**Compact mobile robot base for indoor delivery and inspection**

**Who needs it**
- Machine builders who put their own cabinet or mast on a ready-made, self-navigating base.
- Volume: 2,000 a year.

**Load and motion**
- Payload 40 kg, its centre up to 200 mm above the deck; 60 kg (590 N) on level floors.
- 1 m/s; slopes of 10 degrees on clean, dry floors.
- Forwards, it crosses 20 mm steps and 40 mm gaps.
- 8 hours on a charge at 40 W average, 24 V system.

**Size and mass**
- At most 480 mm wide, for 550 mm aisles; turns on the spot within 600 mm.
- Deck no higher than 260 mm.
- At most 27 kg, so that two people can lift it.

**Safety**
- Sees obstacles all round at leg height, and low ones ahead.
- Reports a touch anywhere across the front.
- Emergency stop; must not run away on a slope when power fails.

**Interfaces**
- Payload face: M3 threads at 175 mm either side of the centre line, at 0 and 150 mm fore and aft; two more on the centre line, 200 mm fore and aft.
- Payload supply: battery voltage at 9.5 A, and 12 V at 2 A.
- Existing dock, at the rear: contacts on the centre line 66 and 115 mm above the floor, 25.5 V, 6 A; infrared beacon at 90 mm. The base parks within 6 mm sideways.

**Service**
- The battery is changed without removing the customer's body.

**Making it**
- We have sheet metal, machining, plastics moulding, casting, coating and electronics assembly, in house or nearby, and buy standard drives, sensors and hardware.

## Design

**What the floor asks for**

I start with the slope, because it sets the drive. I allow 24 kg for the base, so 64 kg laden. On 10 degrees that pulls back with 64 × 9.81 × 0.174 = 109 N, and about 2 % rolling resistance makes it about 120 N. At 1 m/s this is only 120 W, so the question is how the force gets into the floor.

Turning within 600 mm puts two driven wheels on the middle axle and casters at the corners. Now I must choose who carries the payload. If it rests on the drive wheels, grip grows with load, but their springs must then work from an empty base to one with 590 N more on top, and the deck sinks as it is loaded. Bolting the drive wheels rigidly to a frame with four casters is worse. With the casters trailing, the ground contacts lie 130 mm ahead of the axle and 170 behind it, and at the foot of a 10 degree ramp the middle wheel hangs 130 × 170 / 300 × 0.174 = 13 mm in the air.

So the frame stands on four casters, and each drive wheel is sprung down from it, with 14 mm of travel down and 20 up. Soft springs limit how far the force changes: each gives about 0.57 N/mm and is compressed 49 mm, so 28 N, or 20 to 39 over the travel. Four of them, plus 68 N of wheels and carriages, press the tyres down with 180 N. The slope then needs a grip of 120 / 180 = 0.67. I can't press much harder: the empty base weighs about 235 N, and what the drive wheels take is missing at the casters. This is the design's main compromise. Payload adds no grip. Under a body of 30 kg or more the casters can spare some load, so four longer springs come in the box, to be fitted with deck and shell off. At 107 mm free instead of 98 they give 33 N each, which makes 200 N in all, and the slope needs 120 / 200 = 0.60; lighter bodies keep the standard springs, and once cargo brings them to 40 kg they still need 0.67. The bare base must not run on the longer ones, which leave only 35 N on its casters. The sums below on steps and stopping keep to 180 N, the harder case.

**Wheels without a gearbox**

Each wheel needs 60 N × 0.0825 m = 5.0 N m. A geared motor inboard could give that, but the battery, 120 mm wide, belongs between the wheels, and the frame's webs are only 172 mm apart. A 165 mm hub motor puts the drive inside the wheel: 6 N m rated, 18 peak, 160 rpm, which is 1.38 m/s. At a grip of 0.7 a tyre slips at 90 × 0.7 × 0.0825 = 5.2 N m, so on a level floor the tyre slips before the motor reaches its rating.

The motor's 17 mm axle sits in a milled aluminium carriage that runs on two vertical 12 mm rods, 96 mm apart, with long ball bushes. The rods' upper seats are reamed after the uprights are bent, and their feet float in clearance holes until tightened, so the carriage itself sets them parallel.

**A 20 mm step against a 63.5 mm caster**

A bare caster of 31.75 mm radius that meets a 20 mm edge needs a push of 2.5 times its load. Of the 448 N on the casters the front pair carries 170 / 300, about 250 N, so the push is some 630 N, against 180 × 0.7 = 126 N of grip. Bigger casters would raise the deck. Instead I put two acetal skids beside the front casters, with an 18 degree slope and a crest 8 mm above the floor. They meet the step first and lift the nose by about 11 mm at the casters, which leaves those 9 mm to climb, at a push about equal to their load. That still exceeds the grip, so the base needs a run: at 0.5 m/s it carries 64 × 0.25 / 2 = 8 J, and lifting 250 N by 20 mm takes 5 J. The rear casters have no skids and take the edge on what is left of that run and the drive wheels' pull. In a 40 mm gap a caster drops 7 mm, which the same run should carry it through.

**The frame under the deck**

The payload goes from a 5 mm aluminium deck through four 14 mm steel posts into an upper plate, two uprights and two cross beams, and so to the casters. The covers carry none of it. At 2,000 sets a year I laser-cut and bend the frame from 2 mm S235 steel and avoid press tools. One upright serves both sides, turned round.

With 60 kg on the deck each caster carries about 160 N. With its wheel swung outward the lever to the upright's shelf is 64 mm, and the beam's channel has a section modulus of about 440 mm³: 160 × 64 / 440 = 23 MPa, and about 30 where the battery socket's opening cuts a lip. Knocks govern instead. For a full step at 0.5 m/s with 40 kg I estimate some 210 MPa in the uprights, close to the steel's 235. To spread that, the uprights' shelves are 84 mm long and reach past both lips of the 81 mm beams.

**Seeing and touching**

A lidar on the deck would be walled in by the customer's body. I put it under the deck, in a 35 mm gap between shell and deck that only the four posts and one bundle of leads interrupt. A depth camera and a second lidar, tilted 15 degrees down, look through the front panel.

The bumper spans the whole front and moves 4 mm against about 10 N of springs on to two switches. That can't absorb a collision: at 126 / 64 = 2.0 m/s² the laden base needs 0.25 m to stop from 1 m/s, and with 60 kg on top 0.33 m. The sensors must stop it; the bumper reports a touch.

The shell, bumper, front panel and lidar cover are moulded in ABS, and the corner lenses in polycarbonate. The volume carries those moulds, and the curved walls would be awkward in sheet. The shell leans in by 1.5 degrees, which is also its draft.

**Power, leads and stopping**

The pack holds 22.2 V × 18.2 Ah = 404 Wh. A bare aluminium tray above it carries the motor driver, whose heat it helps to spread, and two boards of our own. The leads pass through the beams in grommets, and the tray in grommets or round its ends; each motor lead hangs in a loop that follows the travel. The payload's 9.5 A runs through a 15 A fuse to a 20 A socket on the deck.

There is no friction brake. When power goes, two relays fall closed and short the motors' phases, and the stop button makes the driver do the same. The wheels then brake themselves but don't hold.

**Putting it together**

The pan comes first, with switches and charging block. Beams, casters and uprights are joined into a chassis and set on it. The carriages go in from the sides and their rods drop in from above; then come bumper, tray, sensors, upper plate and posts. The shell is lowered over them, and the equipped deck closes the top. The battery goes in last, from below, on its own hatch, followed by the skids. The price of this order is that the boards are reached only with deck and shell off.

**Check against the brief**

- Payload: with 60 kg standing the beams see about 30 MPa in bending; the uprights, at an estimated 50, are to be load-tested. Shock with 40 kg is to be tested; faster than about 0.55 m/s a full step may bend the frame.
- Payload centre at 200 mm: met with the payload centred on the deck. The rear casters lift at (628 − 180) × 0.13 / (64 × 0.31) = 2.9 m/s², and the tyres give 2.0; on the longer springs it is 2.8 against 2.2. The empty base, with its centre about 0.11 m up, lifts its rear at (235 − 180) × 0.13 / 0.11 = 65 N of braking, and the tyres could give 126. A light body lifts it too: 10 kg, with its centre 200 mm above the deck, at (334 − 180) × 0.13 / 0.205 = 98 N. That is 2.7 m/s² for the empty base and 2.9 with the 10 kg, so the controller slows the base by no more than 2 m/s², whatever it carries, which stops the empty base from 1 m/s in 0.25 m. Shorted phases heed no such limit: an emergency stop may still lift the rear of an empty or lightly laden base, and is to be tested for that. How to keep its braking under those 65 N, without a faster creep on slopes, must be worked out first.
- Speed: met on the level, 1.38 m/s at rated speed and 24 V, and still 1.38 × 18 / 24 = 1.04 m/s with the pack down to 18 V. Down a 10 degree slope the base is held to 0.3 m/s; whether the buyer needs 1 m/s there too is still to be asked.
- Slope: torque met, 5.0 of 6 N m. Grip of 0.67, or 0.60 on the longer springs, is to be tested; a damp or dusty ramp will defeat it. Laden and downhill, little grip is left for braking, (180 × 0.7 − 109) / 64 = 0.27 m/s² on the standard springs, so the controller holds the base to 0.3 m/s there, from which it brakes in 0.17 m. It slows every load there at no more than that rate, which asks 24 × (1.7 + 0.27) = 47 N of the empty base.
- Step and gap: to be tested, squarely and at about 0.5 m/s. From standstill it won't climb a full step, so the controller backs off 300 mm for a run, and takes no step faster than 0.5 m/s.
- Width: met, 428 mm. Turning circle: met, 541 mm over the bumper's corners.
- Deck height: met, 232 mm.
- Mass: 22 kg is my target and the tally is nearer 24; both are under 27, to be weighed with the brakes, for which the tally leaves 3 kg.
- Running time: met by calculation without brakes, 404 / 40 = 10 hours with a new pack; to be tested with them. They draw current to stay open; for 8 hours, with a tenth of the charge kept back for the pack's wear, the two may add only 0.9 × 404 / 8 − 40 = 5 W on average.
- All-round view: missed in the narrow shadows of four posts and a bundle of leads, met elsewhere. A short-range sensor beyond each must watch its shadow, at the cost of five inputs on the control board; its range, and a way for its lead that casts no new shadow, are to be worked out. Low obstacles ahead: to be tested.
- Touch across the front: to be tested at corners and edges.
- Emergency stop: to be tested. Power failure on a slope: missed, and to be tested with brakes. After either I expect the laden base to creep down a slope at about 0.4 m/s, so it must not be parked on a ramp. Each hub motor needs a spring-applied brake holding at least 109 / 2 × 0.0825 = 4.5 N m, closed only after the shorted phases have slowed the wheel; that adds mass, and room for it in the hub is to be worked out.
- Payload threads: met, but the foremost one lies 11 mm under the docking camera on the deck, until the customer moves that into his own body. Payload supply: met for each outlet by the ratings of fuses and socket, 15 and 20 A for the 9.5 A, and 3 A for the 2 A. It isn't met while the motors pull hard: their 20 A peak and the 9.5 A make 29.5 A, and pack and main switch are rated 25 A. The controller must cap the motors' current to suit, and whether what remains climbs the slope is to be worked out.
- Dock: met, with contacts at 66 and 115 mm and the receiver at 90. The contacts' flat faces are 14 mm across, which covers 6 mm sideways.
- Battery change without removing the customer's body: missed until there is a stand. The battery comes out from below, but the hatch is 24 mm above the floor, so the base must be raised. With 60 kg on top it weighs 84 kg, so the stand must do the lifting itself, and lock before anyone reaches under. How it takes hold so near the floor, clear of the hatch, is to be worked out.

The model that follows has no brakes, shadow sensors or lifting stand yet, and all three hold up the base's release. The longer springs aren't in it yet either.

design.py (build123d, millimetres) builds the pieces and their assembly, and ends with product, the parts list, where each made piece names the folder of its shop programs. Its other words: bodies: what moves as one, the first standing still; joins: how the copies of a body hold; joints: a tree, each at 0 in the pose drawn; stops: copies that meet at the end of a range; followers: pushed along until they touch; rolls: how it runs on the floor; springs: their two ends; cables: drawn only; order: each copy with the way it comes from, and how far; show: about six seconds of the product at work; along: threaded on before the wire is fixed; carries: the load of its use; yearly: how many are made in a year; spec: the ratings, loads, sizes and flows of such a product; drives: what moves each axis; tools: tool points with their payload. Part 1 of 4:

FILE: design.py
"""The front is toward -y; the origin lies on the floor between the drive wheels."""
import functools
import math

from build123d import *


SIDES = (1, -1)
UP, DOWN = (Align.CENTER, Align.CENTER, Align.MIN), (Align.CENTER, Align.CENTER, Align.MAX)


def pairs(*points):
    """Each point and its twin on the other side of the robot."""
    return [(side * x, *rest) for x, *rest in points for side in SIDES]


def grid(xs, ys):
    return [(x, y) for y in ys for x in xs]


# Plan: four bowed sides and four round corners. The covers' outlines lie "out" from the deck's.
CORNER_X, CORNER_Y, CORNER_R, BOW = 123, 139, 65, 1500
SIDE_ARC, END_ARC = (math.degrees(math.asin(v / (BOW - CORNER_R))) for v in (CORNER_Y, CORNER_X))

# Shell
SHELL_LOW, SHELL_TOP, WALL = 25, 192, 3
SHELL_OUT, TOP_OUT, SKIRT = 9, 4.5, 10  # at the foot, at the top, and how far the skirt stands proud
LEAN = (SHELL_OUT - TOP_OUT) / (SHELL_TOP - SHELL_LOW)
SKIRT_FRONT, SKIRT_TOP, SKIRT_SWEEP, SKIRT_BLEND = -80, 156, (65, 96), 38
SKIRT_FADE = (120, 180)  # it runs out in the rear corners
ARCH_Y, ARCH_TOP, ARCH_R = -124, 102, 26  # the cut-out for the bumper
ARCH_BEVEL_X, ARCH_BEVEL = 196, 2  # outside of that x its rear edges are bevelled, 2 back for 1 out
SIDE_SCREWS, SIDE_SINK = [(-115, 40, 0), (94, 34, SKIRT)], 7.2  # y, z, lift of the wall; the countersink
COLLAR_D, COLLAR_BORE = 25, 20
TOP_SCREWS = pairs((108, 163))  # they carry the rear when the base is lifted by its skirt
GAP = 0.3  # between covers
SHUT_ANGLE = 3.5  # the lean of edges along which a mould's halves shut on each other
SHUT = math.tan(math.radians(SHUT_ANGLE))

# Front panel, lidar cover and corner lights
PANEL_T, PANEL_LOW, PANEL_HALF, PANEL_FOOT_HALF, PANEL_R = 2.5, 107, 149, 141, 28
PANEL_TOP = SHELL_TOP - PANEL_T
INSIDE_R = PANEL_T / 2  # in the corners between moulded walls
PANEL_SCREW_X, PANEL_SCREW_Z, PANEL_SEAT = 141, 181, -197
PINHOLE, PINHOLE_D, PINHOLE_Y = (116, 186.5), 2, -206
DISH_Y, DISH_HALF, DISH_TOP, DISH_LOW, DISH_BLEND = -202.5, 126, 182, 110, 6
PAD_Y, PAD_SIZE, PAD_Z = -205, (142, 38), 132
SLOT_Z, SLOT_SIZE, FUNNEL_Y, FUNNEL_SIZE = 161, (102, 16), -190, (44, 12)
FUNNEL_LAND = 1.2  # a straight throat ends its taper
WINDOW_Z, WINDOW_SIZE, WINDOW_T = 125, (80, 18), 1.5
LID_STEP_X, LID_STEP_Y, LID_HALF, LID_BACK = 140, -157, 106, -50
LID_SCREWS = pairs((80, -118), (80, -68))
LENS_LOW, LENS_DEPTH, LENS_ENDS = 183, 7, (-61, 7)  # its ends in degrees about the corner's centre
LIGHT_ANGLE, LIGHT_SPAN, LIGHT_RADII, LIGHT_Z = -27, 48, (44, 65), 180  # the light board
LIGHT_SCREW_R, LIGHT_SCREW_ANGLE = 51, 17
LIGHT_SOCKETS, LIGHT_SOCKET, LIGHT_SOCKET_DEEP = pairs((78, -93)), (5, 8), 10  # in the upper plate, under the lidar cover: the shell is unplugged there before it is lifted
LIGHT_CLIPS = pairs((116, -93))  # under the shell's roof, they hold the lights' short leads at its opening

# Bumper
BUMPER_TOP, BUMPER_END, BUMPER_R, BUMPER_LIP_END, BUMPER_LIFT = 98, -137, 25, -176, 11
BUMPER_TRAVEL, GUIDE_L, GUIDE_D, GUIDE_HOLE = 4, 20, 8, 8.6
GUIDE_X, GUIDE_ZS, STOP_Z = 49, (39, 70), 58
SHELF_ZS, SHELF_T, SHELF_END, GUSSET_XS, RIB_T, RIB_DRAFT = (70, 80), 1, -165, (75, 105, 135, 160), 1.4, 0.5  # ribs, at their thinnest
KNOCK_GAP, WING_GAP, LOW_RIB_Z, FOOT_LIP = 5.5, 2, 31.5, 7  # the ribs' play before the front beam and beside its tabs
WING_X, WING_RIB_Z, WING_TAB = 186, 34, 15.5  # beside each caster a rib carries a low knock to the pan's side tab, which reaches this far ahead of its screw
LIP_LIFTS = (BUMPER_LIFT - WALL - FOOT_LIP, -2)  # the inner edges of the foot's lip and of the top one, out from the shell's wall
BUMPER_GUIDES = pairs(*[(GUIDE_X, z) for z in GUIDE_ZS])
BUMPER_SPRING = dict(wire=0.7, outer=11, active_coils=7, free_length=27, fitted_length=18)
SWITCH_X, SWITCH_Y, SWITCH_POST, FINGER_X, FINGER_Y = 27.5, -174, 25, 60, -187.5
SWITCH, SWITCH_HOLES, SWITCH_HINGE = (27.8, 15.9, 10.3), ((-11.1, 5.15), (11.1, -5.15)), (-11.5, 8.2)  # size V3, long lever
SWITCH_LIFT, SWITCH_SWING, SWITCH_REACH = 6.89, 6.8, 50  # from free, at the finger it trips within 3 mm and ends at 5.3
SWITCH_SET = 1.28  # degrees: at rest the finger holds it 1 mm in, so 2 mm more trip it

# Deck and what stands on it
DECK_TOP, DECK_T, DECK_SINK = 232, 5, 13.44  # countersinks for ISO 10642 M6
DECK_BREAK, MOUTH_BREAK = 0.4, 0.25  # the chamfers on its cut edges, and at the mouths of its small holes
POSTS, POST_D = pairs((CORNER_X, -CORNER_Y), (CORNER_X, 135)), 14
POST_FLATS, POST_FLAT_L, POST_STUD, POST_TAP = 12, 9, 13, 14
PAYLOAD_HOLES = pairs((175, -150), (175, 0), (175, 150)) + [(0, -200), (0, 200)]
SPARE_M3 = pairs((161, -130), (161, -10), (161, 110), (150, -78), (150, 62), (90, -166), (90, -22), (75, 136)) + [(24, -26), (-111, -26)]
LOCATING_HOLES, LOCATING_D = pairs((105, -105)), 5
HARNESS, HARNESS_D, HARNESS_ROOM = (-70, 112), 20, 30  # its holes in the upper plate and the shell
SOCKET_PLATE, SOCKET_T, SOCKET_OPENING = (76, 24), 1.5, (53, 20)  # where the deck is unplugged
SOCKET_SCREWS = [(HARNESS[0] + side * 33, HARNESS[1]) for side in SIDES]
PAYLOAD_SOCKET_X, PAYLOAD_SOCKET, BUTTON_SOCKET_X, BUTTON_SOCKET = -88, (13, 13), -73, (7, 13)  # four poles at 5.7 pitch, eight at 3
DECK_LEAD, DECK_LEAD_D = (-54, HARNESS[1]), 18
PC_X, PC_Y, PC_W, PC_L, PC_TOP, PC_T = -48.5, 42, 150, 102, 258.5, 1.5
PC_FOOT, PC_SCREWS = 19, grid((-135, 37), (-9, 91))
PC_BOARD, PC_BOARD_Z = (146, 100), 238
PC_POSTS = grid((PC_X - 66, PC_X + 66), (PC_Y - 38, PC_Y + 44))
VENT_X, VENT_ROWS, VENT_PITCH, VENT_COUNT, VENT_SIZE = -63, (14, 43), 6, 9, (24, 3)
CLIP = (-8, 86)
RADIO_X, RADIO_Y, RADIO_W, RADIO_L, RADIO_TOP, RADIO_T, RADIO_FOOT = 85, 41, 76, 62, 253, 1, 13
RADIO_LIP, RADIO_SET_BACK, RADIO_R = 6, 4.5, 7  # the cover is open at the front, below a lip; there the router shows its rounded end
RADIO_FEET = grid((RADIO_X - 46, RADIO_X + 46), (RADIO_Y - 25, RADIO_Y + 25))
RADIO_SCREWS = grid((RADIO_X - 19, RADIO_X + 19), (RADIO_Y - 22, RADIO_Y + 22))
SMA_XS, SMA_Y, SMA_Z = (90, 115), 92, 240
ANTENNA_Y, ANTENNA_FOOT, ANTENNA_CONE = 157, (98, 54, 6), (33, 19, 37)
BUTTON_X, BUTTON_YS, BUTTON_SEAT = -135, (-13, 18, 49), 281
HOLDER_T, HOLDER_X, HOLDER_RING, HOLDER_LEG = 3, -151, 22, 18  # it bears a blow of 500 N on the stop button
HOLDER_SCREWS = [(HOLDER_X - 13, (a + b) / 2) for a, b in zip(BUTTON_YS, BUTTON_YS[1:])]
CAMERA_Y, CAMERA_Z, CAMERA_SIZE, CAMERA_T = -196, 263, (43, 40, 12), 2
CAMERA_EARS = pairs((25, CAMERA_Z - 8), (25, CAMERA_Z + 8))
CAMERA_FEET, CAMERA_LEAD, CAMERA_LEAD_D = pairs((12, -183)), (0, -181), 12  # the lead's plug passes
LEAD_CLIPS = [(-22, -150, 40), (-48, -100, 10), (-52, -40, 0), (-52, 20, 0), (-52, 74, 0)]  # x, y, turn: they keep its lead out of the lidar's plane

# Drive wheels and casters
WHEEL_D, WHEEL_W, TRACK = 165, 45, 344
AXLE_Z = WHEEL_D / 2
AXLE_D, AXLE_PLAY, AXLE_FLAT, AXLE_END = 17, 0.04, 6.5, 95
CASTER_X, CASTER_Y, CASTER_D, CASTER_W, CASTER_H, TRAIL = 128, 150, 63.5, 22, 85, 20
CASTER_PLATE, CASTER_HOLES, CASTER_ROOM = 60, 48, 57
CASTERS = pairs((CASTER_X, -CASTER_Y), (CASTER_X, CASTER_Y))

# Sill skids: beside the front casters they meet a step first, and lift the nose until the casters can roll on to it
SKID_X, SKID_L, SKID_W, SKID_T, SKID_ANGLE, SKID_R, SKID_FILLET = 63, 94, 16, 3, 18, 10, 0.8
SKID_HOLES, SKID_GROOVE, SKID_RIB = [(0, 11), (0, 31)], (9.6, 38), (3, 5)  # screws, groove and cross rib lie behind the crest, so that the leading slope is whole
SKIDS = pairs((SKID_X, -CASTER_Y))

SLIDE_X, ROD_Y, ROD_D, ROD_L, ROD_TAP, ROD_FLATS = 121, 48, 12, 150, 15, 10
CARRIAGE_W, CARRIAGE_L, CARRIAGE_H, CARRIAGE_Z, LEAD_IN = 30, 126, 60, 54, 0.5
BALL_BUSH_D, BALL_BUSH_L, ROD_ROOM, KEEPER_Y, KEEPER_TAP = 21, 57, 13, 32, 11  # LM12LUU, in H7 bores
ROD_BUSH_D, ROD_BUSH_L, ROD_BUSH_FLANGE = 14, 9, (20, 1)
WHEEL_SPRING = dict(wire=1.3, outer=17, active_coils=13, free_length=98, fitted_length=49)  # 28 N as fitted, 20 to 40 N over the travel
CLAMP_W, CLAMP_L, CLAMP_T, CLAMP_PITCH, CLAMP_GAP = 25, 52, 12, 38, 0.5
BUFFER_D, DROOP_BUFFER_H, BUMP_BUFFER_H, BUFFER_TAP = 25, 20, 30, 9  # they leave 14 down, for the foot of a 10 degree ramp, and 20 up, for a threshold

# Frame of 2 mm steel
SHEET = 2
PAN_Z = 26
PAN_TOP = PAN_Z + SHEET
PAN_FRONT, PAN_REAR, PAN_NOSE, WELL_X, WELL_Y = -192.5, 207, 57, 144, 82
WEB_X, FLANGE_X, WEB_FOOT, WEB_END = 86, 138, 86, 192  # its shelves reach past both lips of each beam
BEAM_TOP, BEAM_W, BEAM_HALF, BEAM_LIP = CASTER_H + SHEET, 81, 162, 20
BEAM_TAB_X, BEAM_TAB_YS = 168, (-184, -154)  # the front beam's end tabs back the bumper's wings
APRON_HALF, APRON_Z, GUIDE_ROOM = 76, 52, 18  # between the casters its rear lip is deeper, and carries round the holes for the bumper's screws
APRON_FOOT_X = 60  # from there outward two feet of that lip stand on the pan, over the skids' tails
LEG_X, LEG_Z, LEG_R = 77, 40, 7.5  # over their tips the pan's nose is screwed to two legs of the front lip, which pass outside the switches' levers
BEAM_FACE, LEAN_ZS = CASTER_Y + BEAM_W / 2, (68, 82)  # the pan's nose is screwed to the front beam's lip; the charging block leans on the rear one's
NOSE_BOLTS = pairs((24, 75), (LEG_X, LEG_Z))
BEAM_GROMMETS, GROMMET_PLAY = pairs((37, -145)) + [(-37, 145)], 0.2
BATTERY_GROMMET, BATTERY_GROMMET_D = (37, 145), 25  # its bore of 19 passes the XT60 plug of the finished harness
PLATE_Z = 166
PLATE_TOP = PLATE_Z + SHEET
FOOT_TOP, HEAD_Z = PAN_TOP + SHEET, PLATE_Z - SHEET  # the inner faces of the upright's flanges
PAN_BOLTS, RODS = ([(SLIDE_X, side * y) for side in SIDES] for y in (72, ROD_Y))
BEAM_BOLT_X, BEAM_BOLT_YS = 73, (CASTER_Y - 20, CASTER_Y + 20)

# Battery, electronics and sensors
HATCH, HATCH_OPENING, HATCH_BOLTS = (162, 202), (132, 194), grid((74, -74), (-70, 0, 70))
BATTERY, PAD_T, PAD_SQUEEZED = (120, 150, 72), 5, 3.3
BATTERY_Z = PAN_Z + PAD_SQUEEZED
STRAP_Z, STRAP_T, STRAP_BOLTS = BATTERY_Z + BATTERY[2] + PAD_SQUEEZED, SHEET, pairs((18, -88), (18, 88))
PACK_SOCKET_X, PACK_SOCKET_Z, PACK_SOCKET, PACK_SOCKET_PITCH = -20, 74.5, (24, 8), 34  # in the rear beam's lip, beside the hatch
BREAKER_X, BREAKER_Z, BREAKER, BREAKER_BEZEL, BREAKER_PITCH, BREAKER_THROW = 52, 50, (44, 19, 36), (28, 14), 37, 20  # the main switch, at the rear
BREAKER_PANEL = (76, 62)  # how far and how high the pan's flange reaches for it
TRAY_Z, TRAY_ENDS, TRAY_BOLT_Y, TRAY_BOLT_Z = 112, (-138, 196), 120, 126
TRAY_TOP = TRAY_Z + SHEET
EDGING_L, EDGING_GRIP, EDGING_T = 162, 2.6, 1.2  # over the tray's rear edge, round which the battery's and the dock's leads run
TRAY_HOLES, TRAY_HOLE_D = pairs((68, -62), (68, 70)), 16
DRIVER, DRIVER_Y = (97, 150, 31), -59
DRIVER_BOLTS = pairs((43, DRIVER_Y - 70), (43, DRIVER_Y + 70))
BOARD_T, BOARD_LIFT = 1.6, 6
CONTROL, CONTROL_Y, CONTROL_HOLES = (104, 74), 57, pairs((47, -32), (47, 32))
CONTROL_PLUGS = {"power board": (43, 0), "motor driver": (46, -20), "low lidar": (46, 19), "left bumper": (38, -17), "left floor sensor": (38, -27), "left light": (38, 17), "beacon receiver": (38, 27),
                 "harness": (-47, 6), "lidar": (-46, -10), "depth camera": (-38, -5), "right bumper": (-38, -17), "right floor sensor": (-38, -27), "right light": (-46, 19),
                 "battery gauge": (-38, 27), "buttons": (-38, 10)}
POWER, POWER_Y, POWER_HOLES = (140, 92), 150, pairs((65, -41), (65, 8), (65, 41))
POWER_PLUGS = {"battery": (50, 38), "motor driver": (-33, 38), "dock": (-52, 38), "control board": (-52, -7), "user 24 V": (57, -2), "user 12 V": (-34, -9.5),
               "left phases": (61, -16), "right phases": (61, -29.5)}
FUSE_PEG = (26.6, 39.25)  # of the main fuse's holder
LIDAR_Y, LIDAR_Z, LIDAR_BASE, LIDAR_D, LIDAR_H = -104, 178, 77, 72, 39
LIDAR_EYES, LIDAR_EYE_Y = pairs((7, 26)), -29
LIDAR_BOLTS = pairs((31, LIDAR_Y - 31), (31, LIDAR_Y + 31))
MAST_Y, MAST_BOLTS = -180, pairs((35, -164))
DEPTH_BOLTS, LOW_LIDAR_BOLTS = pairs((30, WINDOW_Z)), pairs((23, 10))
MAST_KNEE, LOW_LIDAR_TILT = 155, 15  # the low lidar's plane meets the floor 570 ahead of the bumper
FLOOR_SENSORS, FLOOR_SENSOR, FLOOR_SENSOR_PITCH = pairs((30, -145)), (24, 14), 38
DOCK_W, DOCK_TOP, DOCK_FACE, DOCK_T, DOCK_R = 56, 131, 226, 2.5, 6
CONTACT_ZS, CONTACT_D, CONTACT_H, CONTACT_R, CONTACT_STUD, BEACON_Z = (66, 115), 20, 5, 3, 12, 90
DOCK_SCREWS = pairs((18, 46), (15, 100))


# ---------------------------------------------------------------- sketches and bodies that pieces share

def copies(places, piece):
    return [place * piece for place in places]


def outline(points):
    """A polygon; a third number rounds that corner."""
    with BuildSketch() as sketch:
        with BuildLine():
            Polyline(*[p[:2] for p in points], close=True)
        make_face()
        for x, y, r in (p for p in points if len(p) > 2):
            fillet(sketch.vertices().sort_by_distance((x, y, 0))[0], r)
    return sketch.sketch


def symmetric(half):
    """A polygon from its half on the +x side."""
    return outline(half + [(-x, *rest) for x, *rest in reversed(half)])


def folded(path, t):
    """The section of sheet t thick along its middle line, bent with an inside radius of t."""
    points = [Vector(p) for p in path]
    ways = [(b - a).normalized() for a, b in zip(points, points[1:])]
    faces = {1: [], -1: []}
    for point, a, b in zip(points, [ways[0], *ways], [*ways, ways[-1]]):
        mitre, turn = Vector(-a.Y - b.Y, a.X + b.X) * (t / 2 / (1 + a.dot(b))), a.cross(b).Z
        for side, face in faces.items():
            p = point + mitre * side
            face.append((p.X, p.Y, t if turn * side > 0 else 2 * t) if abs(turn) > 1e-6 else (p.X, p.Y))
    return outline(faces[-1] + faces[1][::-1])


def across(y):
    """The upright plane at y: its sketches are in x and z, and it faces forward."""
    return Plane.XZ.offset(-y)


def along(x):
    """The upright plane at x: its sketches are in y and z."""
    return Plane.YZ.offset(x)


def level(z):
    return Plane.XY.offset(z)


def holes(plane, points, d, depth):
    """Holes from a plane, along its normal."""
    with BuildPart() as drills:
        with BuildSketch(plane):
            with Locations(*points):
                Circle(d / 2)
        extrude(amount=depth)
    return drills.part


def ring(inner, outer, low, high):
    with BuildPart() as part:
        with BuildSketch(level(low)):
            Circle(outer / 2)
            if inner:
                Circle(inner / 2, mode=Mode.SUBTRACT)
        extrude(amount=high - low)
    return part.part


def turned(profile):
    with BuildPart() as part:
        revolve(Plane.XZ * outline(profile), Axis.Z)
    return part.part


def rim(angle, out=0):
    """The point of the plan whose outward normal has that angle."""
    c, s, reach = math.cos(math.radians(angle)), math.sin(math.radians(angle)), BOW - CORNER_R
    x, y, r = CORNER_X, CORNER_Y, CORNER_R
    if abs(s) * reach < CORNER_Y:
        x, y, r = CORNER_X - reach * math.cos(math.radians(SIDE_ARC)), 0, BOW
    elif abs(c) * reach < CORNER_X:
        x, y, r = 0, CORNER_Y - reach * math.cos(math.radians(END_ARC)), BOW
    return x * math.copysign(1, c) + (r + out) * c, y * math.copysign(1, s) + (r + out) * s


ARC_ENDS = [turn + a for turn in (0, 180) for a in (-SIDE_ARC, SIDE_ARC, 90 - END_ARC, 90 + END_ARC)] + [360 - SIDE_ARC]


def plan(out):
    with BuildSketch() as sketch:
        with BuildLine():
            for a, b in zip(ARC_ENDS, ARC_ENDS[1:]):
                ThreePointArc(rim(a, out), rim((a + b) / 2, out), rim(b, out))
        make_face()
    return sketch.sketch


def wall_out(z):
    return SHELL_OUT - LEAN * (z - SHELL_LOW)


def hull(lift, low, high, top_lift=None):
    """The body whose sides lie lift outside the shell's leaning wall."""
    with BuildPart() as body:
        loft([level(low) * plan(wall_out(low) + lift), level(high) * plan(wall_out(high) + (lift if top_lift is None else top_lift))], ruled=True)
    return body.part


def side_screw_plane(side, y, z, lift):
    """On the shell's outside, square to it."""
    angle = math.asin(y / (BOW + wall_out(z) + lift))
    x, _ = rim(math.degrees(angle), wall_out(z) + lift)
    return Plane((side * x, y, z), x_dir=(-math.sin(angle), side * math.cos(angle), 0), z_dir=(side * math.cos(angle), math.sin(angle), LEAN))


SIDE_PLANES = [side_screw_plane(side, *screw) for screw in SIDE_SCREWS for side in SIDES]
LIGHT_PLACES = [Location((side * CORNER_X, -CORNER_Y, LIGHT_Z - BOARD_T), (0, 0, 90 + side * (LIGHT_ANGLE - 90))) for side in SIDES]
LIGHT_HOLES = [(LIGHT_SCREW_R * math.cos(math.radians(LIGHT_SCREW_ANGLE)), side * LIGHT_SCREW_R * math.sin(math.radians(LIGHT_SCREW_ANGLE))) for side in SIDES]
LIGHT_SCREWS = [tuple((place * Pos(hole)).position)[:2] for place in LIGHT_PLACES for hole in LIGHT_HOLES]


# ---------------------------------------------------------------- covers

def ease(t):
    t = min(max(t, 0), 1)
    return t * t * (3 - 2 * t)


def skirt_lift(y, z):
    """How far the skirt stands proud of the wall: it swells behind a line that sweeps up and back over the wheel."""
    u = max(SKIRT_FRONT + SKIRT_SWEEP[0] - y, 0) / SKIRT_SWEEP[0]
    v = max(z - SKIRT_TOP + SKIRT_SWEEP[1], 0) / SKIRT_SWEEP[1]
    inside = (1 - (u ** 2.3 + v ** 2.3) ** (1 / 2.3)) * (u * SKIRT_SWEEP[0] + v * SKIRT_SWEEP[1]) / (u + v) if u + v else SKIRT_BLEND
    return SKIRT * ease(0.5 + inside / SKIRT_BLEND) * ease((SKIRT_FADE[1] - y) / (SKIRT_FADE[1] - SKIRT_FADE[0]))


@functools.cache
def shell_body(wall=0):
    """The shell's outside or, with a wall, the room in it: a loft through level sections."""
    low, high, rows = SHELL_LOW - bool(wall), SHELL_TOP - wall, 25
    angles = [a + (b - a) * k / n for a, b, n in zip(ARC_ENDS, ARC_ENDS[1:], (34, 12, 30, 12) * 2) for k in range(n)]
    angles = angles[61:] + angles[:61]  # the seam lies at the rear
    sections = []
    for z in (low + (high - low) * k / (rows - 1) for k in range(rows)):
        points = [(*rim(a, wall_out(z) + skirt_lift(rim(a)[1], z) - wall), z) for a in angles]
        sections.append(Face(Wire([Edge.make_spline(points, periodic=True, parameters=list(range(len(points) + 1)))])))
    with BuildPart() as body:
        loft(sections)
        fillet(body.faces().sort_by(Axis.Z)[-1].edges(), wall / 2 if wall else 1.2)
    return body.part


def panel_outline(gap):
    return symmetric([(PANEL_FOOT_HALF + gap, PANEL_LOW + GAP - gap, PANEL_R + gap), (PANEL_HALF + gap + 1, SHELL_TOP + 10)])


def lid_outline(gap):
    return symmetric([(PANEL_HALF + 5 + gap, -226), (LID_STEP_X + gap, LID_STEP_Y + gap, 4), (LID_HALF + gap, LID_STEP_Y + gap, 14), (LID_HALF + gap, LID_BACK + gap, 14)])


def lens_wedge(side, gap):
    """Bounds a corner light, or with a gap its seat, at the two ends; it widens upward."""
    turns = (LENS_ENDS[0] - gap, sum(LENS_ENDS) / 2, LENS_ENDS[1] + gap)
    rays = [(r, math.radians(a)) for r, order in ((120, turns), (40, turns[::-1])) for a in order]
    fan = outline([(side * (CORNER_X + r * math.cos(a)), r * math.sin(a) - CORNER_Y) for r, a in rays][::side])
    with BuildPart() as wedge:
        extrude(level(LENS_LOW) * fan, amount=SHELL_TOP + 3 - LENS_LOW, taper=-SHUT_ANGLE)
    return wedge.part


def dock_outline(gap, below=0):
    """The charging block seen from the rear or, with a gap, the shell's window for it; it narrows upward."""
    half, foot = DOCK_W / 2 + gap, () if below else (DOCK_R,)
    return symmetric([(half + below * SHUT, SHELL_LOW - below, *foot), (half - (DOCK_TOP + gap - SHELL_LOW) * SHUT, DOCK_TOP + gap, DOCK_R + gap)])


def screw_wells(points):
    """In bosses that stand on the upper plate."""
    with BuildPart() as wells:
        with Locations(*[(x, y, PLATE_TOP) for x, y in points]):
            Cylinder(1.7, PANEL_T, align=UP)
            with Locations((0, 0, PANEL_T)):
                Cone(3.3, 3.8, SHELL_TOP - PLATE_TOP, align=UP)
    return wells.solids()


def sill_ridge():
    """Backs the front panel's lower edge."""
    with BuildPart() as ridge:
        add(hull(-PANEL_T - 0.6, PANEL_LOW - 1, PANEL_LOW + 2))
        add(hull(-PANEL_T - 2.6, PANEL_LOW - 2, PANEL_LOW + 4), mode=Mode.SUBTRACT)
        with Locations((0, -210, PANEL_LOW)):
            Box(200, 40, 20, mode=Mode.INTERSECT)
    return ridge.part


@functools.cache
def shell_openings():
    """What opens upward: the seats of panel, lidar cover and lights, and the holes for posts, harness and screws."""
    low, under, high = PANEL_LOW - 1, SHELL_TOP - WALL - 2, SHELL_TOP + 3
    with BuildPart() as notch:
        extrude(Plane.YZ * outline([(-230, low), (-199, low), (-199 + (high - low) * SHUT, high), (-230, high)]), amount=200, both=True)
        extrude(across(-190) * panel_outline(GAP), amount=45, dir=(0, -1, 0), mode=Mode.INTERSECT)
        with Locations((0, 0, under)):
            Box(400, 460, high - under, align=UP)
        loft([level(z) * lid_outline(GAP + (z - PANEL_TOP) * SHUT) for z in (low, high)], ruled=True, mode=Mode.INTERSECT)
        add(sill_ridge(), mode=Mode.SUBTRACT)
    with BuildPart() as lights:
        add([lens_wedge(side, 0.15) for side in SIDES])
        loft([level(z) * plan(TOP_OUT - LENS_DEPTH - GAP - (z - PANEL_TOP) * SHUT) for z in (LENS_LOW - 1, high + 1)], ruled=True, mode=Mode.SUBTRACT)
    with BuildPart() as bores:
        with Locations(*[(x, y, PLATE_TOP) for x, y in POSTS]):
            Cone(COLLAR_BORE / 2 - 0.4, COLLAR_BORE / 2, SHELL_TOP + 1 - PLATE_TOP, align=UP)
        with Locations((*HARNESS, SHELL_TOP - WALL - 1)):
            Cone(HARNESS_ROOM / 2, HARNESS_ROOM / 2 + 0.4, WALL + 2, align=UP)
        add(screw_wells(TOP_SCREWS))
    return [*notch.solids(), *lights.solids(), *bores.solids()]


def arch_outline():
    """The bumper's cut-out, seen from the side."""
    return outline([(-300, SHELL_LOW - 2), (ARCH_Y + 1, SHELL_LOW - 2), (ARCH_Y - 0.7, ARCH_TOP, ARCH_R), (-300, ARCH_TOP)])


@functools.cache
def shell_arch():
    with BuildPart() as arch:
        extrude(Plane.YZ * arch_outline(), amount=300, both=True)
        for side in SIDES:
            extrude(along(side * ARCH_BEVEL_X) * arch_outline(), amount=8, dir=Vector(side, ARCH_BEVEL, 0).normalized())
    return arch.part


@functools.cache
def shell_windows():
    """At the rear, open downward, for charging block and main switch."""
    (x, z), low = BREAKER_PANEL, SHELL_LOW - 2
    with BuildPart() as windows:
        extrude(across(PAN_REAR) * dock_outline(1, SHELL_LOW - low), amount=90, dir=(0, 1, 0))
        extrude(across(PAN_REAR) * outline([(0, low), (x + 2 + (z + 1 - low) * SHUT, low), (x + 2, z + 1, 3), (0, z + 1)]), amount=90, dir=(0, 1, 0))
    return windows.part


@functools.cache
def shell_fittings():
    """Collars that stand on the upper plate, bosses, ribs and the sill under the panel."""
    under = SHELL_TOP - WALL
    with BuildPart() as sill:
        add(hull(-1, PANEL_LOW - PANEL_T, PANEL_LOW + 3))
        add(hull(-12, PANEL_LOW - WALL, PANEL_LOW + 4), mode=Mode.SUBTRACT)
        with Locations((0, -210, PANEL_LOW)):
            Box(220, 40, 20, mode=Mode.INTERSECT)
    with BuildPart() as fittings:
        with Locations(*[(x, y, PLATE_TOP) for x, y in POSTS]):
            Cone(COLLAR_D / 2 - 0.8, COLLAR_D / 2 - 0.4, under + 1 - PLATE_TOP, align=UP)
        with Locations(*[(x, y, LIGHT_Z) for x, y in LIGHT_SCREWS]):
            Cone(3, 3.2, under + 1 - LIGHT_Z, align=UP)
            Cone(1.2, 1.1, under - LIGHT_Z, align=UP, mode=Mode.SUBTRACT)
        for x, y in TOP_SCREWS:  # a boss, and its gusset to the rear wall
            with Locations((x, y, PLATE_TOP)):
                Cone(5.2, 5.7, under + 1 - PLATE_TOP, align=UP)
            extrude(across(y) * outline([(x - 0.7, under - 18), (x + 0.7, under - 18), (x + 0.9, under + 1), (x - 0.9, under + 1)]), amount=46, dir=(0, 1, 0))
        for y in (-30, 40, TOP_SCREWS[0][1]):
            extrude(along(-135) * outline([(y - 0.7, under - 7), (y + 0.7, under - 7), (y + 0.9, under + 1), (y - 0.9, under + 1)]), amount=270, dir=(1, 0, 0))
    return [*sill.solids(), *fittings.solids()]


def make_shell():
    with BuildPart() as shell:
        add(shell_body())
        add(shell_body(WALL), mode=Mode.SUBTRACT)
        add(shell_fittings())
        add([*shell_openings(), shell_arch(), shell_windows()], mode=Mode.SUBTRACT)
        add(copies([plane.location for plane in SIDE_PLANES], turned([(0, -6), (1.7, -6), (1.7, 1.7 - SIDE_SINK / 2), (SIDE_SINK / 2 + 1, 1), (0, 1)])), mode=Mode.SUBTRACT)
    return shell.part


def bumper_top(y):
    return BUMPER_TOP + (y + 226) * math.tan(math.radians(1))  # drafted from the front


@functools.cache
def bumper_body():
    with BuildPart() as body:
        add(hull(BUMPER_LIFT, SHELL_LOW - 3, BUMPER_TOP + 5))
        extrude(Plane.YZ * outline([(-235, SHELL_LOW + 0.5), (BUMPER_END, SHELL_LOW - 0.6), (BUMPER_END, bumper_top(BUMPER_END)), (-235, bumper_top(-235))]), amount=230, both=True, mode=Mode.INTERSECT)
        fillet([e for e in body.edges() if e.center().Z > BUMPER_TOP - 1 and e.center().Y < BUMPER_END - 0.5], 2.5)
    return body.part


def rib_section(at, tip, t):
    """Through a rib that is t thick at y = tip and grows toward the front: y, and the place across it."""
    root = t / 2 + (tip + 235) * math.tan(math.radians(RIB_DRAFT))
    return [(-235, at - root), (tip, at - t / 2), (tip, at + t / 2), (-235, at + root)]


def bumper_backing():
    """Two shelves bring a knock to the front beam's lip and end tabs; gussets carry the wall below them, clear of the casters' sweep."""
    edge, flank, (low, high) = -BEAM_FACE - KNOCK_GAP, BEAM_TAB_X + WING_GAP, SHELF_ZS
    with BuildPart() as gussets:
        for x, in pairs(*zip(GUSSET_XS)):
            extrude(level(SHELL_LOW) * outline([(v, y) for y, v in rib_section(x, edge - 1, RIB_T)]), amount=high - SHELL_LOW, dir=(0, 0, 1))
        extrude(Plane.YZ * outline([(-221, SHELL_LOW), (edge - 1, low), (edge, low), (edge, SHELL_LOW)]), amount=230, both=True, mode=Mode.SUBTRACT)
    with BuildPart() as wings:
        extrude(Plane.YZ * outline(rib_section(WING_RIB_Z, BUMPER_END, RIB_T)), amount=230, both=True)
        extrude(level(SHELL_LOW) * symmetric([(WING_X - 1.5, -236), (WING_X, BUMPER_END + 1)]), amount=WING_RIB_Z, dir=(0, 0, 1), mode=Mode.SUBTRACT)
    with BuildPart() as backing:
        extrude(Plane.YZ * outline(rib_section(high, SHELF_END, SHELF_T)), amount=230, both=True)
        for side in SIDES:
            extrude(along(side * GUSSET_XS[0]) * outline(rib_section(low, SHELF_END, SHELF_T)), amount=155, dir=(side, 0, 0))
        room = [(PAN_NOSE + 2, edge - 4), (PAN_NOSE + 6, edge), (BEAM_HALF + 2, edge, 2), (flank, edge + 7, 4), (flank + 0.5, SHELF_END + 1)]
        extrude(level(low - 5) * symmetric(room), amount=high - low + 10, dir=(0, 0, 1), mode=Mode.SUBTRACT)
        add(gussets.part)
        add(wings.part)
    return backing.part


def bumper_corners():
    """What rounds the top corners of the two ends."""
    with BuildPart() as corners:
        with BuildSketch(Plane.YZ):
            with Locations((BUMPER_END - BUMPER_R + 2, bumper_top(BUMPER_END) - BUMPER_R)):
                with Locations((3, 0)):
                    Rectangle(2 * BUMPER_R, 3 * BUMPER_R, align=Align.MIN)
                Circle(BUMPER_R + 0.1, mode=Mode.SUBTRACT)
        extrude(amount=260, both=True)
    return corners.part


@functools.cache
def bumper_hollow():
    """All that is taken out of the bumper's body from the rear."""
    seat, stop, knock = PAN_FRONT + SHEET - GUIDE_L, PAN_FRONT - BUMPER_TRAVEL, PAN_FRONT - KNOCK_GAP
    ribs = pairs((FINGER_X - 8.5, STOP_Z, 17, 1.6, stop), (FINGER_X - 17, STOP_Z, RIB_T, 12, stop - 1.5), (FINGER_X, STOP_Z, RIB_T, 12, FINGER_Y))
    ribs += [(0, LOW_RIB_Z, 76, RIB_T, knock), (0, (LOW_RIB_Z + SHELF_ZS[1]) / 2, RIB_T, SHELF_ZS[1] - LOW_RIB_Z, knock - 4)]
    with BuildPart() as inside:  # bosses; stop ribs, each with its switch's finger; ribs that take a low knock to the pan
        with Locations(*[across(seat).location * Pos(x, z) for x, z in BUMPER_GUIDES]):
            Cone(5.8, 6.1, 17, align=UP)
        for x, z, w, h, tip in ribs:
            with BuildSketch(across(tip)):
                with Locations((x, z)):
                    Rectangle(w, h)
            extrude(amount=tip + 230, taper=-RIB_DRAFT)
        add(bumper_backing())
    with BuildPart() as hollow:
        add(hull(BUMPER_LIFT - WALL, SHELL_LOW - 4, BUMPER_TOP + 6))
        extrude(Plane.YZ * outline([(-235, bumper_top(-235) - PANEL_T), (BUMPER_LIP_END, bumper_top(BUMPER_LIP_END) - PANEL_T), (BUMPER_LIP_END, 110), (-235, 110)]), amount=230, both=True, mode=Mode.SUBTRACT)
        extrude(Plane.YZ * outline([(-235, 20), (BUMPER_END + 1, 20), (BUMPER_END + 1, SHELL_LOW + PANEL_T - 0.6), (-235, SHELL_LOW + PANEL_T + 0.5)]), amount=230, both=True, mode=Mode.SUBTRACT)
        lips = [hollow.faces().sort_by_distance((0, -200, z))[0] for z in (SHELL_LOW, BUMPER_TOP)]
        fillet([edge for lip in lips for edge in lip.edges() if edge.geom_type != GeomType.LINE], INSIDE_R)
        add(hull(LIP_LIFTS[1], BUMPER_TOP - 6, BUMPER_TOP + 6))
        add(hull(LIP_LIFTS[0], SHELL_LOW - 4, SHELL_LOW + 4))  # a lip stays along the foot
        add(bumper_corners())
        add(inside.part, mode=Mode.SUBTRACT)
        add(copies([across(seat).location * Pos(x, z) for x, z in BUMPER_GUIDES], turned([(0, 0), (3, 0), (3, 8), (2.7, 8), (2.6, 14), (0, 14)])))  # for M5 heat-set inserts
    return hollow.part


def make_bumper():
    with BuildPart() as bumper:
        add(bumper_body())
        add(bumper_hollow(), mode=Mode.SUBTRACT)
    return bumper.part


def rounded_loft(*sections):
    """A taper from the rear, through (y, width, height, z of the middle, corner radius)."""
    with BuildPart() as body:
        for y, w, h, z, r in sections:
            with BuildSketch(across(y)):
                with Locations((0, z)):
                    RectangleRounded(w, h, r) if r else SlotOverall(w, h)
        loft(ruled=True)
    return body.part


@functools.cache
def panel_behind(wall=0):
    """All that lies behind the panel's face or, with a wall, behind its back."""
    with BuildPart() as pad:
        add(rounded_loft((PAD_Y + wall, PAD_SIZE[0] + 2 * wall, PAD_SIZE[1] + 2 * wall, PAD_Z, 8 + wall), (PAD_Y - 14, PAD_SIZE[0] + 14 + 2 * wall, PAD_SIZE[1] + 3 + 2 * wall, PAD_Z, 11 + wall)))
        fillet(pad.faces().sort_by(Axis.Y)[-1].edges(), INSIDE_R + wall / 2)
    with BuildPart() as dish:
        add(rounded_loft((DISH_Y + wall, 2 * (DISH_HALF + wall / 2), 70 + 2 * wall, DISH_TOP - 35, 12 + wall), (DISH_Y - 16, 2 * (DISH_HALF + 22 + 2 * wall), 100 + 2 * wall, DISH_TOP - 46, 30 + wall)))
        fillet(dish.faces().sort_by(Axis.Y)[-1].edges(), DISH_BLEND + wall)
        add(hull(3.5 - wall, DISH_LOW - 10, DISH_LOW + 45, -15.5 - wall), mode=Mode.SUBTRACT)
        with Locations((0, -210, DISH_LOW - 10)):
            Box(400, 40, 40, align=DOWN, mode=Mode.SUBTRACT)
        add(pad.part)
    with BuildPart() as body:
        add(hull(-wall, PANEL_LOW - 50, PANEL_TOP + 50))
        add(dish.part, mode=Mode.SUBTRACT)
    return body.part


@functools.cache
def panel_body():
    with BuildPart() as body:
        add(panel_behind())
        extrude(across(FUNNEL_Y) * panel_outline(0), amount=40, dir=(0, -1, 0), mode=Mode.INTERSECT)
        with Locations((0, FUNNEL_Y, PANEL_TOP)):
            Box(400, 80, 40, align=UP, mode=Mode.SUBTRACT)
    return body.part


@functools.cache
def panel_openings():
    with BuildPart() as openings:
        add(rounded_loft((FUNNEL_Y, *FUNNEL_SIZE, SLOT_Z, 0), (FUNNEL_Y - FUNNEL_LAND, *[v + 0.1 for v in FUNNEL_SIZE], SLOT_Z, 0), (DISH_Y, *SLOT_SIZE, SLOT_Z, 0)))
        add(rounded_loft((PAD_Y + PANEL_T, *WINDOW_SIZE, WINDOW_Z, 7), (PAD_Y - 1, WINDOW_SIZE[0] + 0.3, WINDOW_SIZE[1] + 0.3, WINDOW_Z, 7)))
        for y, w, h, z in ((DISH_Y, 118, 28, SLOT_Z), (PAD_Y, 112, 23, WINDOW_Z + 1)):  # a shallow frame round each
            add(rounded_loft((y + 0.4, w, h, z, 3), (y - 0.6, w + 1, h + 1, z, 3.5)))
        with Locations(*[across(PANEL_SEAT).location * Pos(x, PANEL_SCREW_Z) for x in (PANEL_SCREW_X, -PANEL_SCREW_X)]):
            Cylinder(1.7, 4, align=UP)
            with Locations((0, 0, 3)):
                Cone(3.1, 3.3, 10, align=UP)
        with Locations(across(PINHOLE_Y).location * Pos(*PINHOLE)):
            Cone(PINHOLE_D / 2 - 0.2, PINHOLE_D / 2 - 0.2 + 5 * SHUT, 5, align=UP)
    return openings.solids()


def panel_fittings():
    """The low lidar's funnel and two screw bosses."""
    with BuildPart() as inside:
        add(rounded_loft((FUNNEL_Y, FUNNEL_SIZE[0] + 9, FUNNEL_SIZE[1] + 4, SLOT_Z, 0), (DISH_Y + 1.5, SLOT_SIZE[0] + 4, SLOT_SIZE[1] + 4, SLOT_Z, 0)))
        with Locations(*[across(PANEL_SEAT).location * Pos(x, PANEL_SCREW_Z) for x in (PANEL_SCREW_X, -PANEL_SCREW_X)]):
            Cone(4.8, 5, 12, align=UP)
        add(hull(-1, PANEL_LOW, PANEL_TOP), mode=Mode.INTERSECT)
    return inside.solids()


@functools.cache
def panel_room():
    """All that lies behind the panel's back, which is rounded where the dish's rim, the window's sill and the funnel leave it."""
    with BuildPart() as room:
        add(panel_behind(PANEL_T))
        add(panel_fittings(), mode=Mode.SUBTRACT)
        roots = ((-212, DISH_TOP + 5), (-214, PANEL_LOW + 2), (DISH_Y + PANEL_T, SLOT_Z - 10))
        fillet([room.edges().sort_by_distance((0, y, z))[0] for y, z in roots], INSIDE_R)
    return room.part


def make_front_panel():
    with BuildPart() as panel:
        add(panel_body())
        add(panel_room(), mode=Mode.SUBTRACT)
        add(panel_openings(), mode=Mode.SUBTRACT)
    return panel.part


def make_camera_window():
    with BuildPart() as window:
        with BuildSketch():
            RectangleRounded(WINDOW_SIZE[0] + 10, WINDOW_SIZE[1] + 5, 4)
        extrude(amount=WINDOW_T)
    return window.part


def make_lidar_cover():
    with BuildPart() as cover:
        extrude(level(PANEL_TOP) * lid_outline(0), amount=PANEL_T, dir=(0, 0, 1))
        extrude(level(PANEL_TOP) * plan(TOP_OUT), amount=PANEL_T, mode=Mode.INTERSECT)
        with Locations(*[(x, y, PLATE_TOP) for x, y in LID_SCREWS]):
            Cone(5.2, 5.7, PANEL_TOP - PLATE_TOP, align=UP)
        with BuildSketch(level(PANEL_TOP)):  # a rib behind the front edge
            with Locations((0, -178)):
                Rectangle(2 * LID_HALF, 1.6)
        extrude(amount=-7, taper=1)
        add(cover_openings(), mode=Mode.SUBTRACT)
    return cover.part


def cover_openings():
    with BuildPart() as openings:
        with Locations((0, LIDAR_Y, PANEL_TOP)):
            Cone(LIDAR_D / 2 + 4, LIDAR_D / 2 + 5, PANEL_T, align=UP)
        add(screw_wells(LID_SCREWS))
    return openings.part


def lens_body(side):
    with BuildPart() as body:
        add(hull(0.4, LENS_LOW, SHELL_TOP + 0.4))
        fillet(body.faces().sort_by(Axis.Z)[-1].edges(), 1.5)
        add(lens_wedge(side, 0), mode=Mode.INTERSECT)
        add(hull(-LENS_DEPTH - 0.6, LENS_LOW - 1, SHELL_TOP + 1, -LENS_DEPTH), mode=Mode.SUBTRACT)
    return body.part


def lens_hollow():
    with BuildPart() as hollow:
        add(hull(-2, LENS_LOW - 1, SHELL_TOP - 2))
        fillet(hollow.faces().sort_by(Axis.Z)[-1].edges(), INSIDE_R / 2)
    return hollow.part


def make_left_lens():
    with BuildPart() as lens:
        add(lens_body(1))
        add(lens_hollow(), mode=Mode.SUBTRACT)
    return lens.part


def make_right_lens():
    with BuildPart() as lens:
        add(mirror(make_left_lens(), Plane.YZ, mode=Mode.PRIVATE))
    return lens.part


# ---------------------------------------------------------------- deck

DECK_M3 = PAYLOAD_HOLES + SPARE_M3 + PC_SCREWS + PC_POSTS + RADIO_FEET + CAMERA_FEET + HOLDER_SCREWS + SOCKET_SCREWS
CLINCH_HOLE = {3: 4.2, 4: 5.4, 5: 6.4, 6: 8.7}


def deck_blank():
    with BuildPart() as deck:
        extrude(level(DECK_TOP - DECK_T) * plan(0), amount=DECK_T)
        for points, d in ((DECK_M3, 3), (LOCATING_HOLES, LOCATING_D), ([CAMERA_LEAD], CAMERA_LEAD_D), ([(0, ANTENNA_Y)], 8.5)):
            with Locations(*[(x, y, DECK_TOP) for x, y in points]):
                Hole(d / 2)
        with Locations(*[(x, y, DECK_TOP) for x, y in POSTS]):
            CounterSinkHole(3.3, DECK_SINK / 2, counter_sink_angle=90)
        with BuildSketch(level(DECK_TOP)):  # under the socket plate
            with Locations(HARNESS):
                RectangleRounded(*SOCKET_OPENING, 4)
        extrude(amount=-DECK_T, mode=Mode.SUBTRACT)
    return deck.part


def deck_rims(face):
    """The cut contours of one face that are chamfered: the outline, and the opening that the leads are drawn through."""
    return face.outer_wire(), face.inner_wires().sort_by(SortBy.LENGTH)[-1]


def make_deck():
    with BuildPart() as deck:
        add(deck_blank())
        faces = deck.faces().sort_by(Axis.Z)
        chamfer([edge for face in (faces[0], faces[-1]) for wire in deck_rims(face) for edge in wire.edges()], DECK_BREAK)
        chamfer([edge for edge in deck.edges().filter_by(GeomType.CIRCLE) if edge.is_closed and edge.radius < 3], MOUTH_BREAK)
    return deck.part

def make_socket_plate():
    """Holds the payload's outlet and the buttons' socket, low behind the computer."""
    with BuildPart() as plate:
        with BuildSketch(level(DECK_TOP)):
            with Locations(HARNESS):
                RectangleRounded(*SOCKET_PLATE, 3)
            for x, (w, l) in ((PAYLOAD_SOCKET_X, PAYLOAD_SOCKET), (BUTTON_SOCKET_X, BUTTON_SOCKET)):
                with Locations((x, HARNESS[1])):
                    Rectangle(w + GROMMET_PLAY, l + GROMMET_PLAY, mode=Mode.SUBTRACT)
            for points, d in (([DECK_LEAD], DECK_LEAD_D), (SOCKET_SCREWS, 3.4)):
                with Locations(*points):
                    Circle(d / 2, mode=Mode.SUBTRACT)
        extrude(amount=SOCKET_T)
    return plate.part


POST_L = DECK_TOP - DECK_T - PLATE_TOP
RELIEF = 2  # behind each turned thread


def stud(d, length, pitch):
    """The profile of a threaded stud under z = 0, from the axis to the shoulder."""
    root, lead = d / 2 - 0.7 * pitch, 0.7 * pitch
    return [(0, -length), (root, -length), (d / 2, lead - length), (d / 2, -RELIEF), (root, -RELIEF), (root, 0)]


def tapped_hole(d, pitch, depth):
    """Blind, down from z = 0: drilled four pitches deeper than the thread, with a 140 degree point."""
    core, floor = (d - pitch) / 2, -depth - 4 * pitch
    return turned([(0, 0), (d / 2, 0), (d / 2, -depth), (core, -depth), (core, floor), (0, floor - core * math.tan(math.radians(20)))])


def make_post():
    r = POST_D / 2
    with BuildPart() as post:
        revolve(Plane.XZ * outline([*stud(6, POST_STUD, 1), (r - 0.5, 0), (r, 0.5), (r, POST_L - 0.5), (r - 0.5, POST_L), (0, POST_L)]), Axis.Z)
        with Locations((0, 0, POST_L)):
            add(tapped_hole(6, 1, POST_TAP), mode=Mode.SUBTRACT)
        with Locations(*[(side * (POST_FLATS / 2 + 2), 0, 0) for side in SIDES]):  # spanner flats, inside the shell's collar
            Box(4, POST_D, POST_FLAT_L, align=UP, mode=Mode.SUBTRACT)
    return post.part


def make_computer_cover():
    left, right, front = PC_X - PC_W / 2 + PC_T / 2, PC_X + PC_W / 2 - PC_T / 2, PC_Y - PC_L / 2
    foot, top = DECK_TOP + PC_T / 2, PC_TOP - PC_T / 2
    with BuildPart() as cover:
        extrude(across(front) * folded([(left - 4, foot), (left, foot), (left, top), (right, top), (right, foot), (right + 4, foot)], PC_T), amount=PC_L, dir=(0, 1, 0))
        with BuildSketch(level(DECK_TOP)):  # a flange at one side, two ears at the other
            with Locations((left - 2 - PC_FOOT / 2 - 0.5, PC_Y)):
                RectangleRounded(PC_FOOT - 3, PC_L + 12, 1)
            with Locations((right + 2 + PC_FOOT / 2 + 0.5, PC_Y)):
                RectangleRounded(PC_FOOT - 3, PC_L + 12, 1)
        extrude(amount=PC_T)
        with Locations((left - 4, PC_Y, foot), (right + 4, PC_Y, foot)):
            Box(2, PC_L, PC_T)
        with Locations((right + 15, PC_Y, DECK_TOP)):
            Box(40, PC_L - 22, 10, mode=Mode.SUBTRACT)
        with Locations((right, 72, PC_TOP)):  # the notch for the radio's lead
            Box(26, 16, 20, mode=Mode.SUBTRACT)
        with BuildSketch(level(PC_TOP)):
            with Locations(*[(VENT_X, y) for y in VENT_ROWS]):
                with GridLocations(VENT_PITCH, 0, VENT_COUNT, 1):
                    SlotOverall(*VENT_SIZE, rotation=90)
            with Locations((-104, 60), (-49, 61), (6, 60)):
                Circle(2.5)
            with Locations((-31, 44), (-102, 72), (7, 72), (7, 22)):
                Circle(1.5)
            with Locations(CLIP):
                Circle(CLINCH_HOLE[3] / 2)
        extrude(amount=-PC_T, mode=Mode.SUBTRACT)
        add(holes(level(DECK_TOP), PC_SCREWS, 3.4, PC_T), mode=Mode.SUBTRACT)
    return cover.part


def make_radio_cover():
    left, right, front = RADIO_X - RADIO_W / 2 + RADIO_T / 2, RADIO_X + RADIO_W / 2 - RADIO_T / 2, RADIO_Y - RADIO_L / 2
    foot, top = DECK_TOP + RADIO_T / 2, RADIO_TOP - RADIO_T / 2
    with BuildPart() as cover:
        extrude(across(front) * folded([(left - RADIO_FOOT, foot), (left, foot), (left, top), (right, top), (right, foot), (right + RADIO_FOOT, foot)], RADIO_T), amount=RADIO_L, dir=(0, 1, 0))
        with Locations((RADIO_X, RADIO_Y, DECK_TOP)):  # four feet are left
            Box(2 * RADIO_W, RADIO_L - 24, 6, mode=Mode.SUBTRACT)
        extrude(along(left + 2.5) * folded([(front + 2, top), (front - 1.5, top), (front - 1.5, RADIO_TOP - RADIO_LIP)], RADIO_T), amount=RADIO_W - 6, dir=(1, 0, 0))
        with BuildSketch(level(RADIO_TOP)):
            with Locations((RADIO_X, RADIO_Y)):
                RectangleRounded(24, 13, 2)
                RectangleRounded(14, 4, 1, mode=Mode.SUBTRACT)
                with Locations((0, -5)):
                    Rectangle(6, 7, mode=Mode.SUBTRACT)
                with GridLocations(58, 0, 2, 1):
                    SlotOverall(19, 5, rotation=90)
            with Locations(*RADIO_SCREWS):
                Circle(1.7)
        extrude(amount=-RADIO_T, mode=Mode.SUBTRACT)
        add(holes(level(DECK_TOP), RADIO_FEET, 3.4, RADIO_T), mode=Mode.SUBTRACT)
    return cover.part


def make_button_holder():
    """A comb that carries the three buttons until the customer moves them into his own body."""
    foot, top = DECK_TOP + HOLDER_T / 2, BUTTON_SEAT - HOLDER_T / 2
    with BuildPart() as holder:
        with BuildSketch(level(BUTTON_SEAT)):
            with Locations(*[(BUTTON_X, y) for y in BUTTON_YS]):
                Circle(HOLDER_RING / 2)
            with Locations((BUTTON_X, BUTTON_YS[1])):
                Rectangle(16, BUTTON_YS[2] - BUTTON_YS[0])
        extrude(amount=-HOLDER_T)
        for x, y in HOLDER_SCREWS:
            extrude(across(y) * folded([(BUTTON_X - 6, top), (HOLDER_X, top), (HOLDER_X, foot), (x - 5, foot)], HOLDER_T), amount=HOLDER_LEG / 2, both=True)
        add(holes(level(BUTTON_SEAT), [(BUTTON_X, y) for y in BUTTON_YS], 16.2, -HOLDER_T), mode=Mode.SUBTRACT)
        add(holes(level(DECK_TOP), HOLDER_SCREWS, 3.4, HOLDER_T), mode=Mode.SUBTRACT)
    return holder.part


def make_camera_bracket():
    """Hidden behind the camera."""
    y, foot = CAMERA_Y + CAMERA_T / 2, DECK_TOP + CAMERA_T / 2
    with BuildPart() as bracket:
        extrude(along(-30) * folded([(y, CAMERA_Z + 12), (y, foot), (y + 24, foot)], CAMERA_T), amount=60, dir=(1, 0, 0))
        extrude(across(-200) * symmetric([(18, DECK_TOP - 1), (18, CAMERA_Z - 12, 2), (29, CAMERA_Z - 12, 2), (29, CAMERA_Z + 12, 2)]), amount=40, dir=(0, 1, 0), mode=Mode.INTERSECT)
        add(holes(across(CAMERA_Y), CAMERA_EARS, 2, -CAMERA_T), mode=Mode.SUBTRACT)
        add(holes(across(CAMERA_Y), [(0, CAMERA_Z - 6)], CAMERA_LEAD_D, -CAMERA_T), mode=Mode.SUBTRACT)
        add(holes(level(DECK_TOP), CAMERA_FEET, 3.4, CAMERA_T), mode=Mode.SUBTRACT)
        add(holes(level(DECK_TOP), [CAMERA_LEAD], CAMERA_LEAD_D + 0.5, CAMERA_T), mode=Mode.SUBTRACT)
    return bracket.part


# ---------------------------------------------------------------- frame

SWITCH_SCREWS = [(side * (SWITCH_X + x), SWITCH_Y - y) for side in SIDES for x, y in SWITCH_HOLES]
FLOOR_SENSOR_SCREWS = [(x + side * FLOOR_SENSOR_PITCH / 2, y) for x, y in FLOOR_SENSORS for side in SIDES]
SKID_BOLTS = [(x + dx, y + dy) for x, y in SKIDS for dx, dy in SKID_HOLES]
POWER_POSTS = [(x, POWER_Y + y) for x, y in POWER_HOLES]
CONTROL_POSTS = [(x, CONTROL_Y + y) for x, y in CONTROL_HOLES]
CASTER_PATTERN = grid((-CASTER_HOLES / 2, CASTER_HOLES / 2), (-CASTER_HOLES / 2, CASTER_HOLES / 2))
CASTER_BOLTS = [(x + dx, y + dy) for x, y in CASTERS for dx, dy in CASTER_PATTERN]  # the front casters' eight, then the rear ones'
FRONT_BEAM_BOLTS, REAR_BEAM_BOLTS = (pairs(*[(BEAM_BOLT_X, end * y) for y in BEAM_BOLT_YS]) for end in (-1, 1))
PACK_SOCKET_Y, PACK_SOCKET_BOLTS = CASTER_Y - BEAM_W / 2, [(PACK_SOCKET_X + side * PACK_SOCKET_PITCH / 2, PACK_SOCKET_Z) for side in SIDES]
BREAKER_BOLTS = [(BREAKER_X + side * BREAKER_PITCH / 2, BREAKER_Z) for side in SIDES]


def pan_tab(plane):
    """A tab of the pan that lies against the inside of the shell, at one of the side screws; the front ones also stop the bumper's wings."""
    at, out, mid = plane.origin - plane.z_dir * (WALL + SHEET / 2), Vector(plane.z_dir.X, plane.z_dir.Y).normalized(), PAN_Z + SHEET / 2
    section = Plane((at.X, at.Y, 0), x_dir=out, z_dir=out.cross(Vector(0, 0, 1)))
    profile, ahead = section * folded([(-10, mid), ((at.Z - mid) * LEAN, mid), (-7 * LEAN, at.Z + 7)], SHEET), section.z_dir * math.copysign(1, at.X)
    with BuildPart() as tab:
        extrude(profile, amount=WING_TAB if at.Y < 0 else 7, dir=ahead)
        extrude(profile, amount=7, dir=-ahead)
    return tab.part
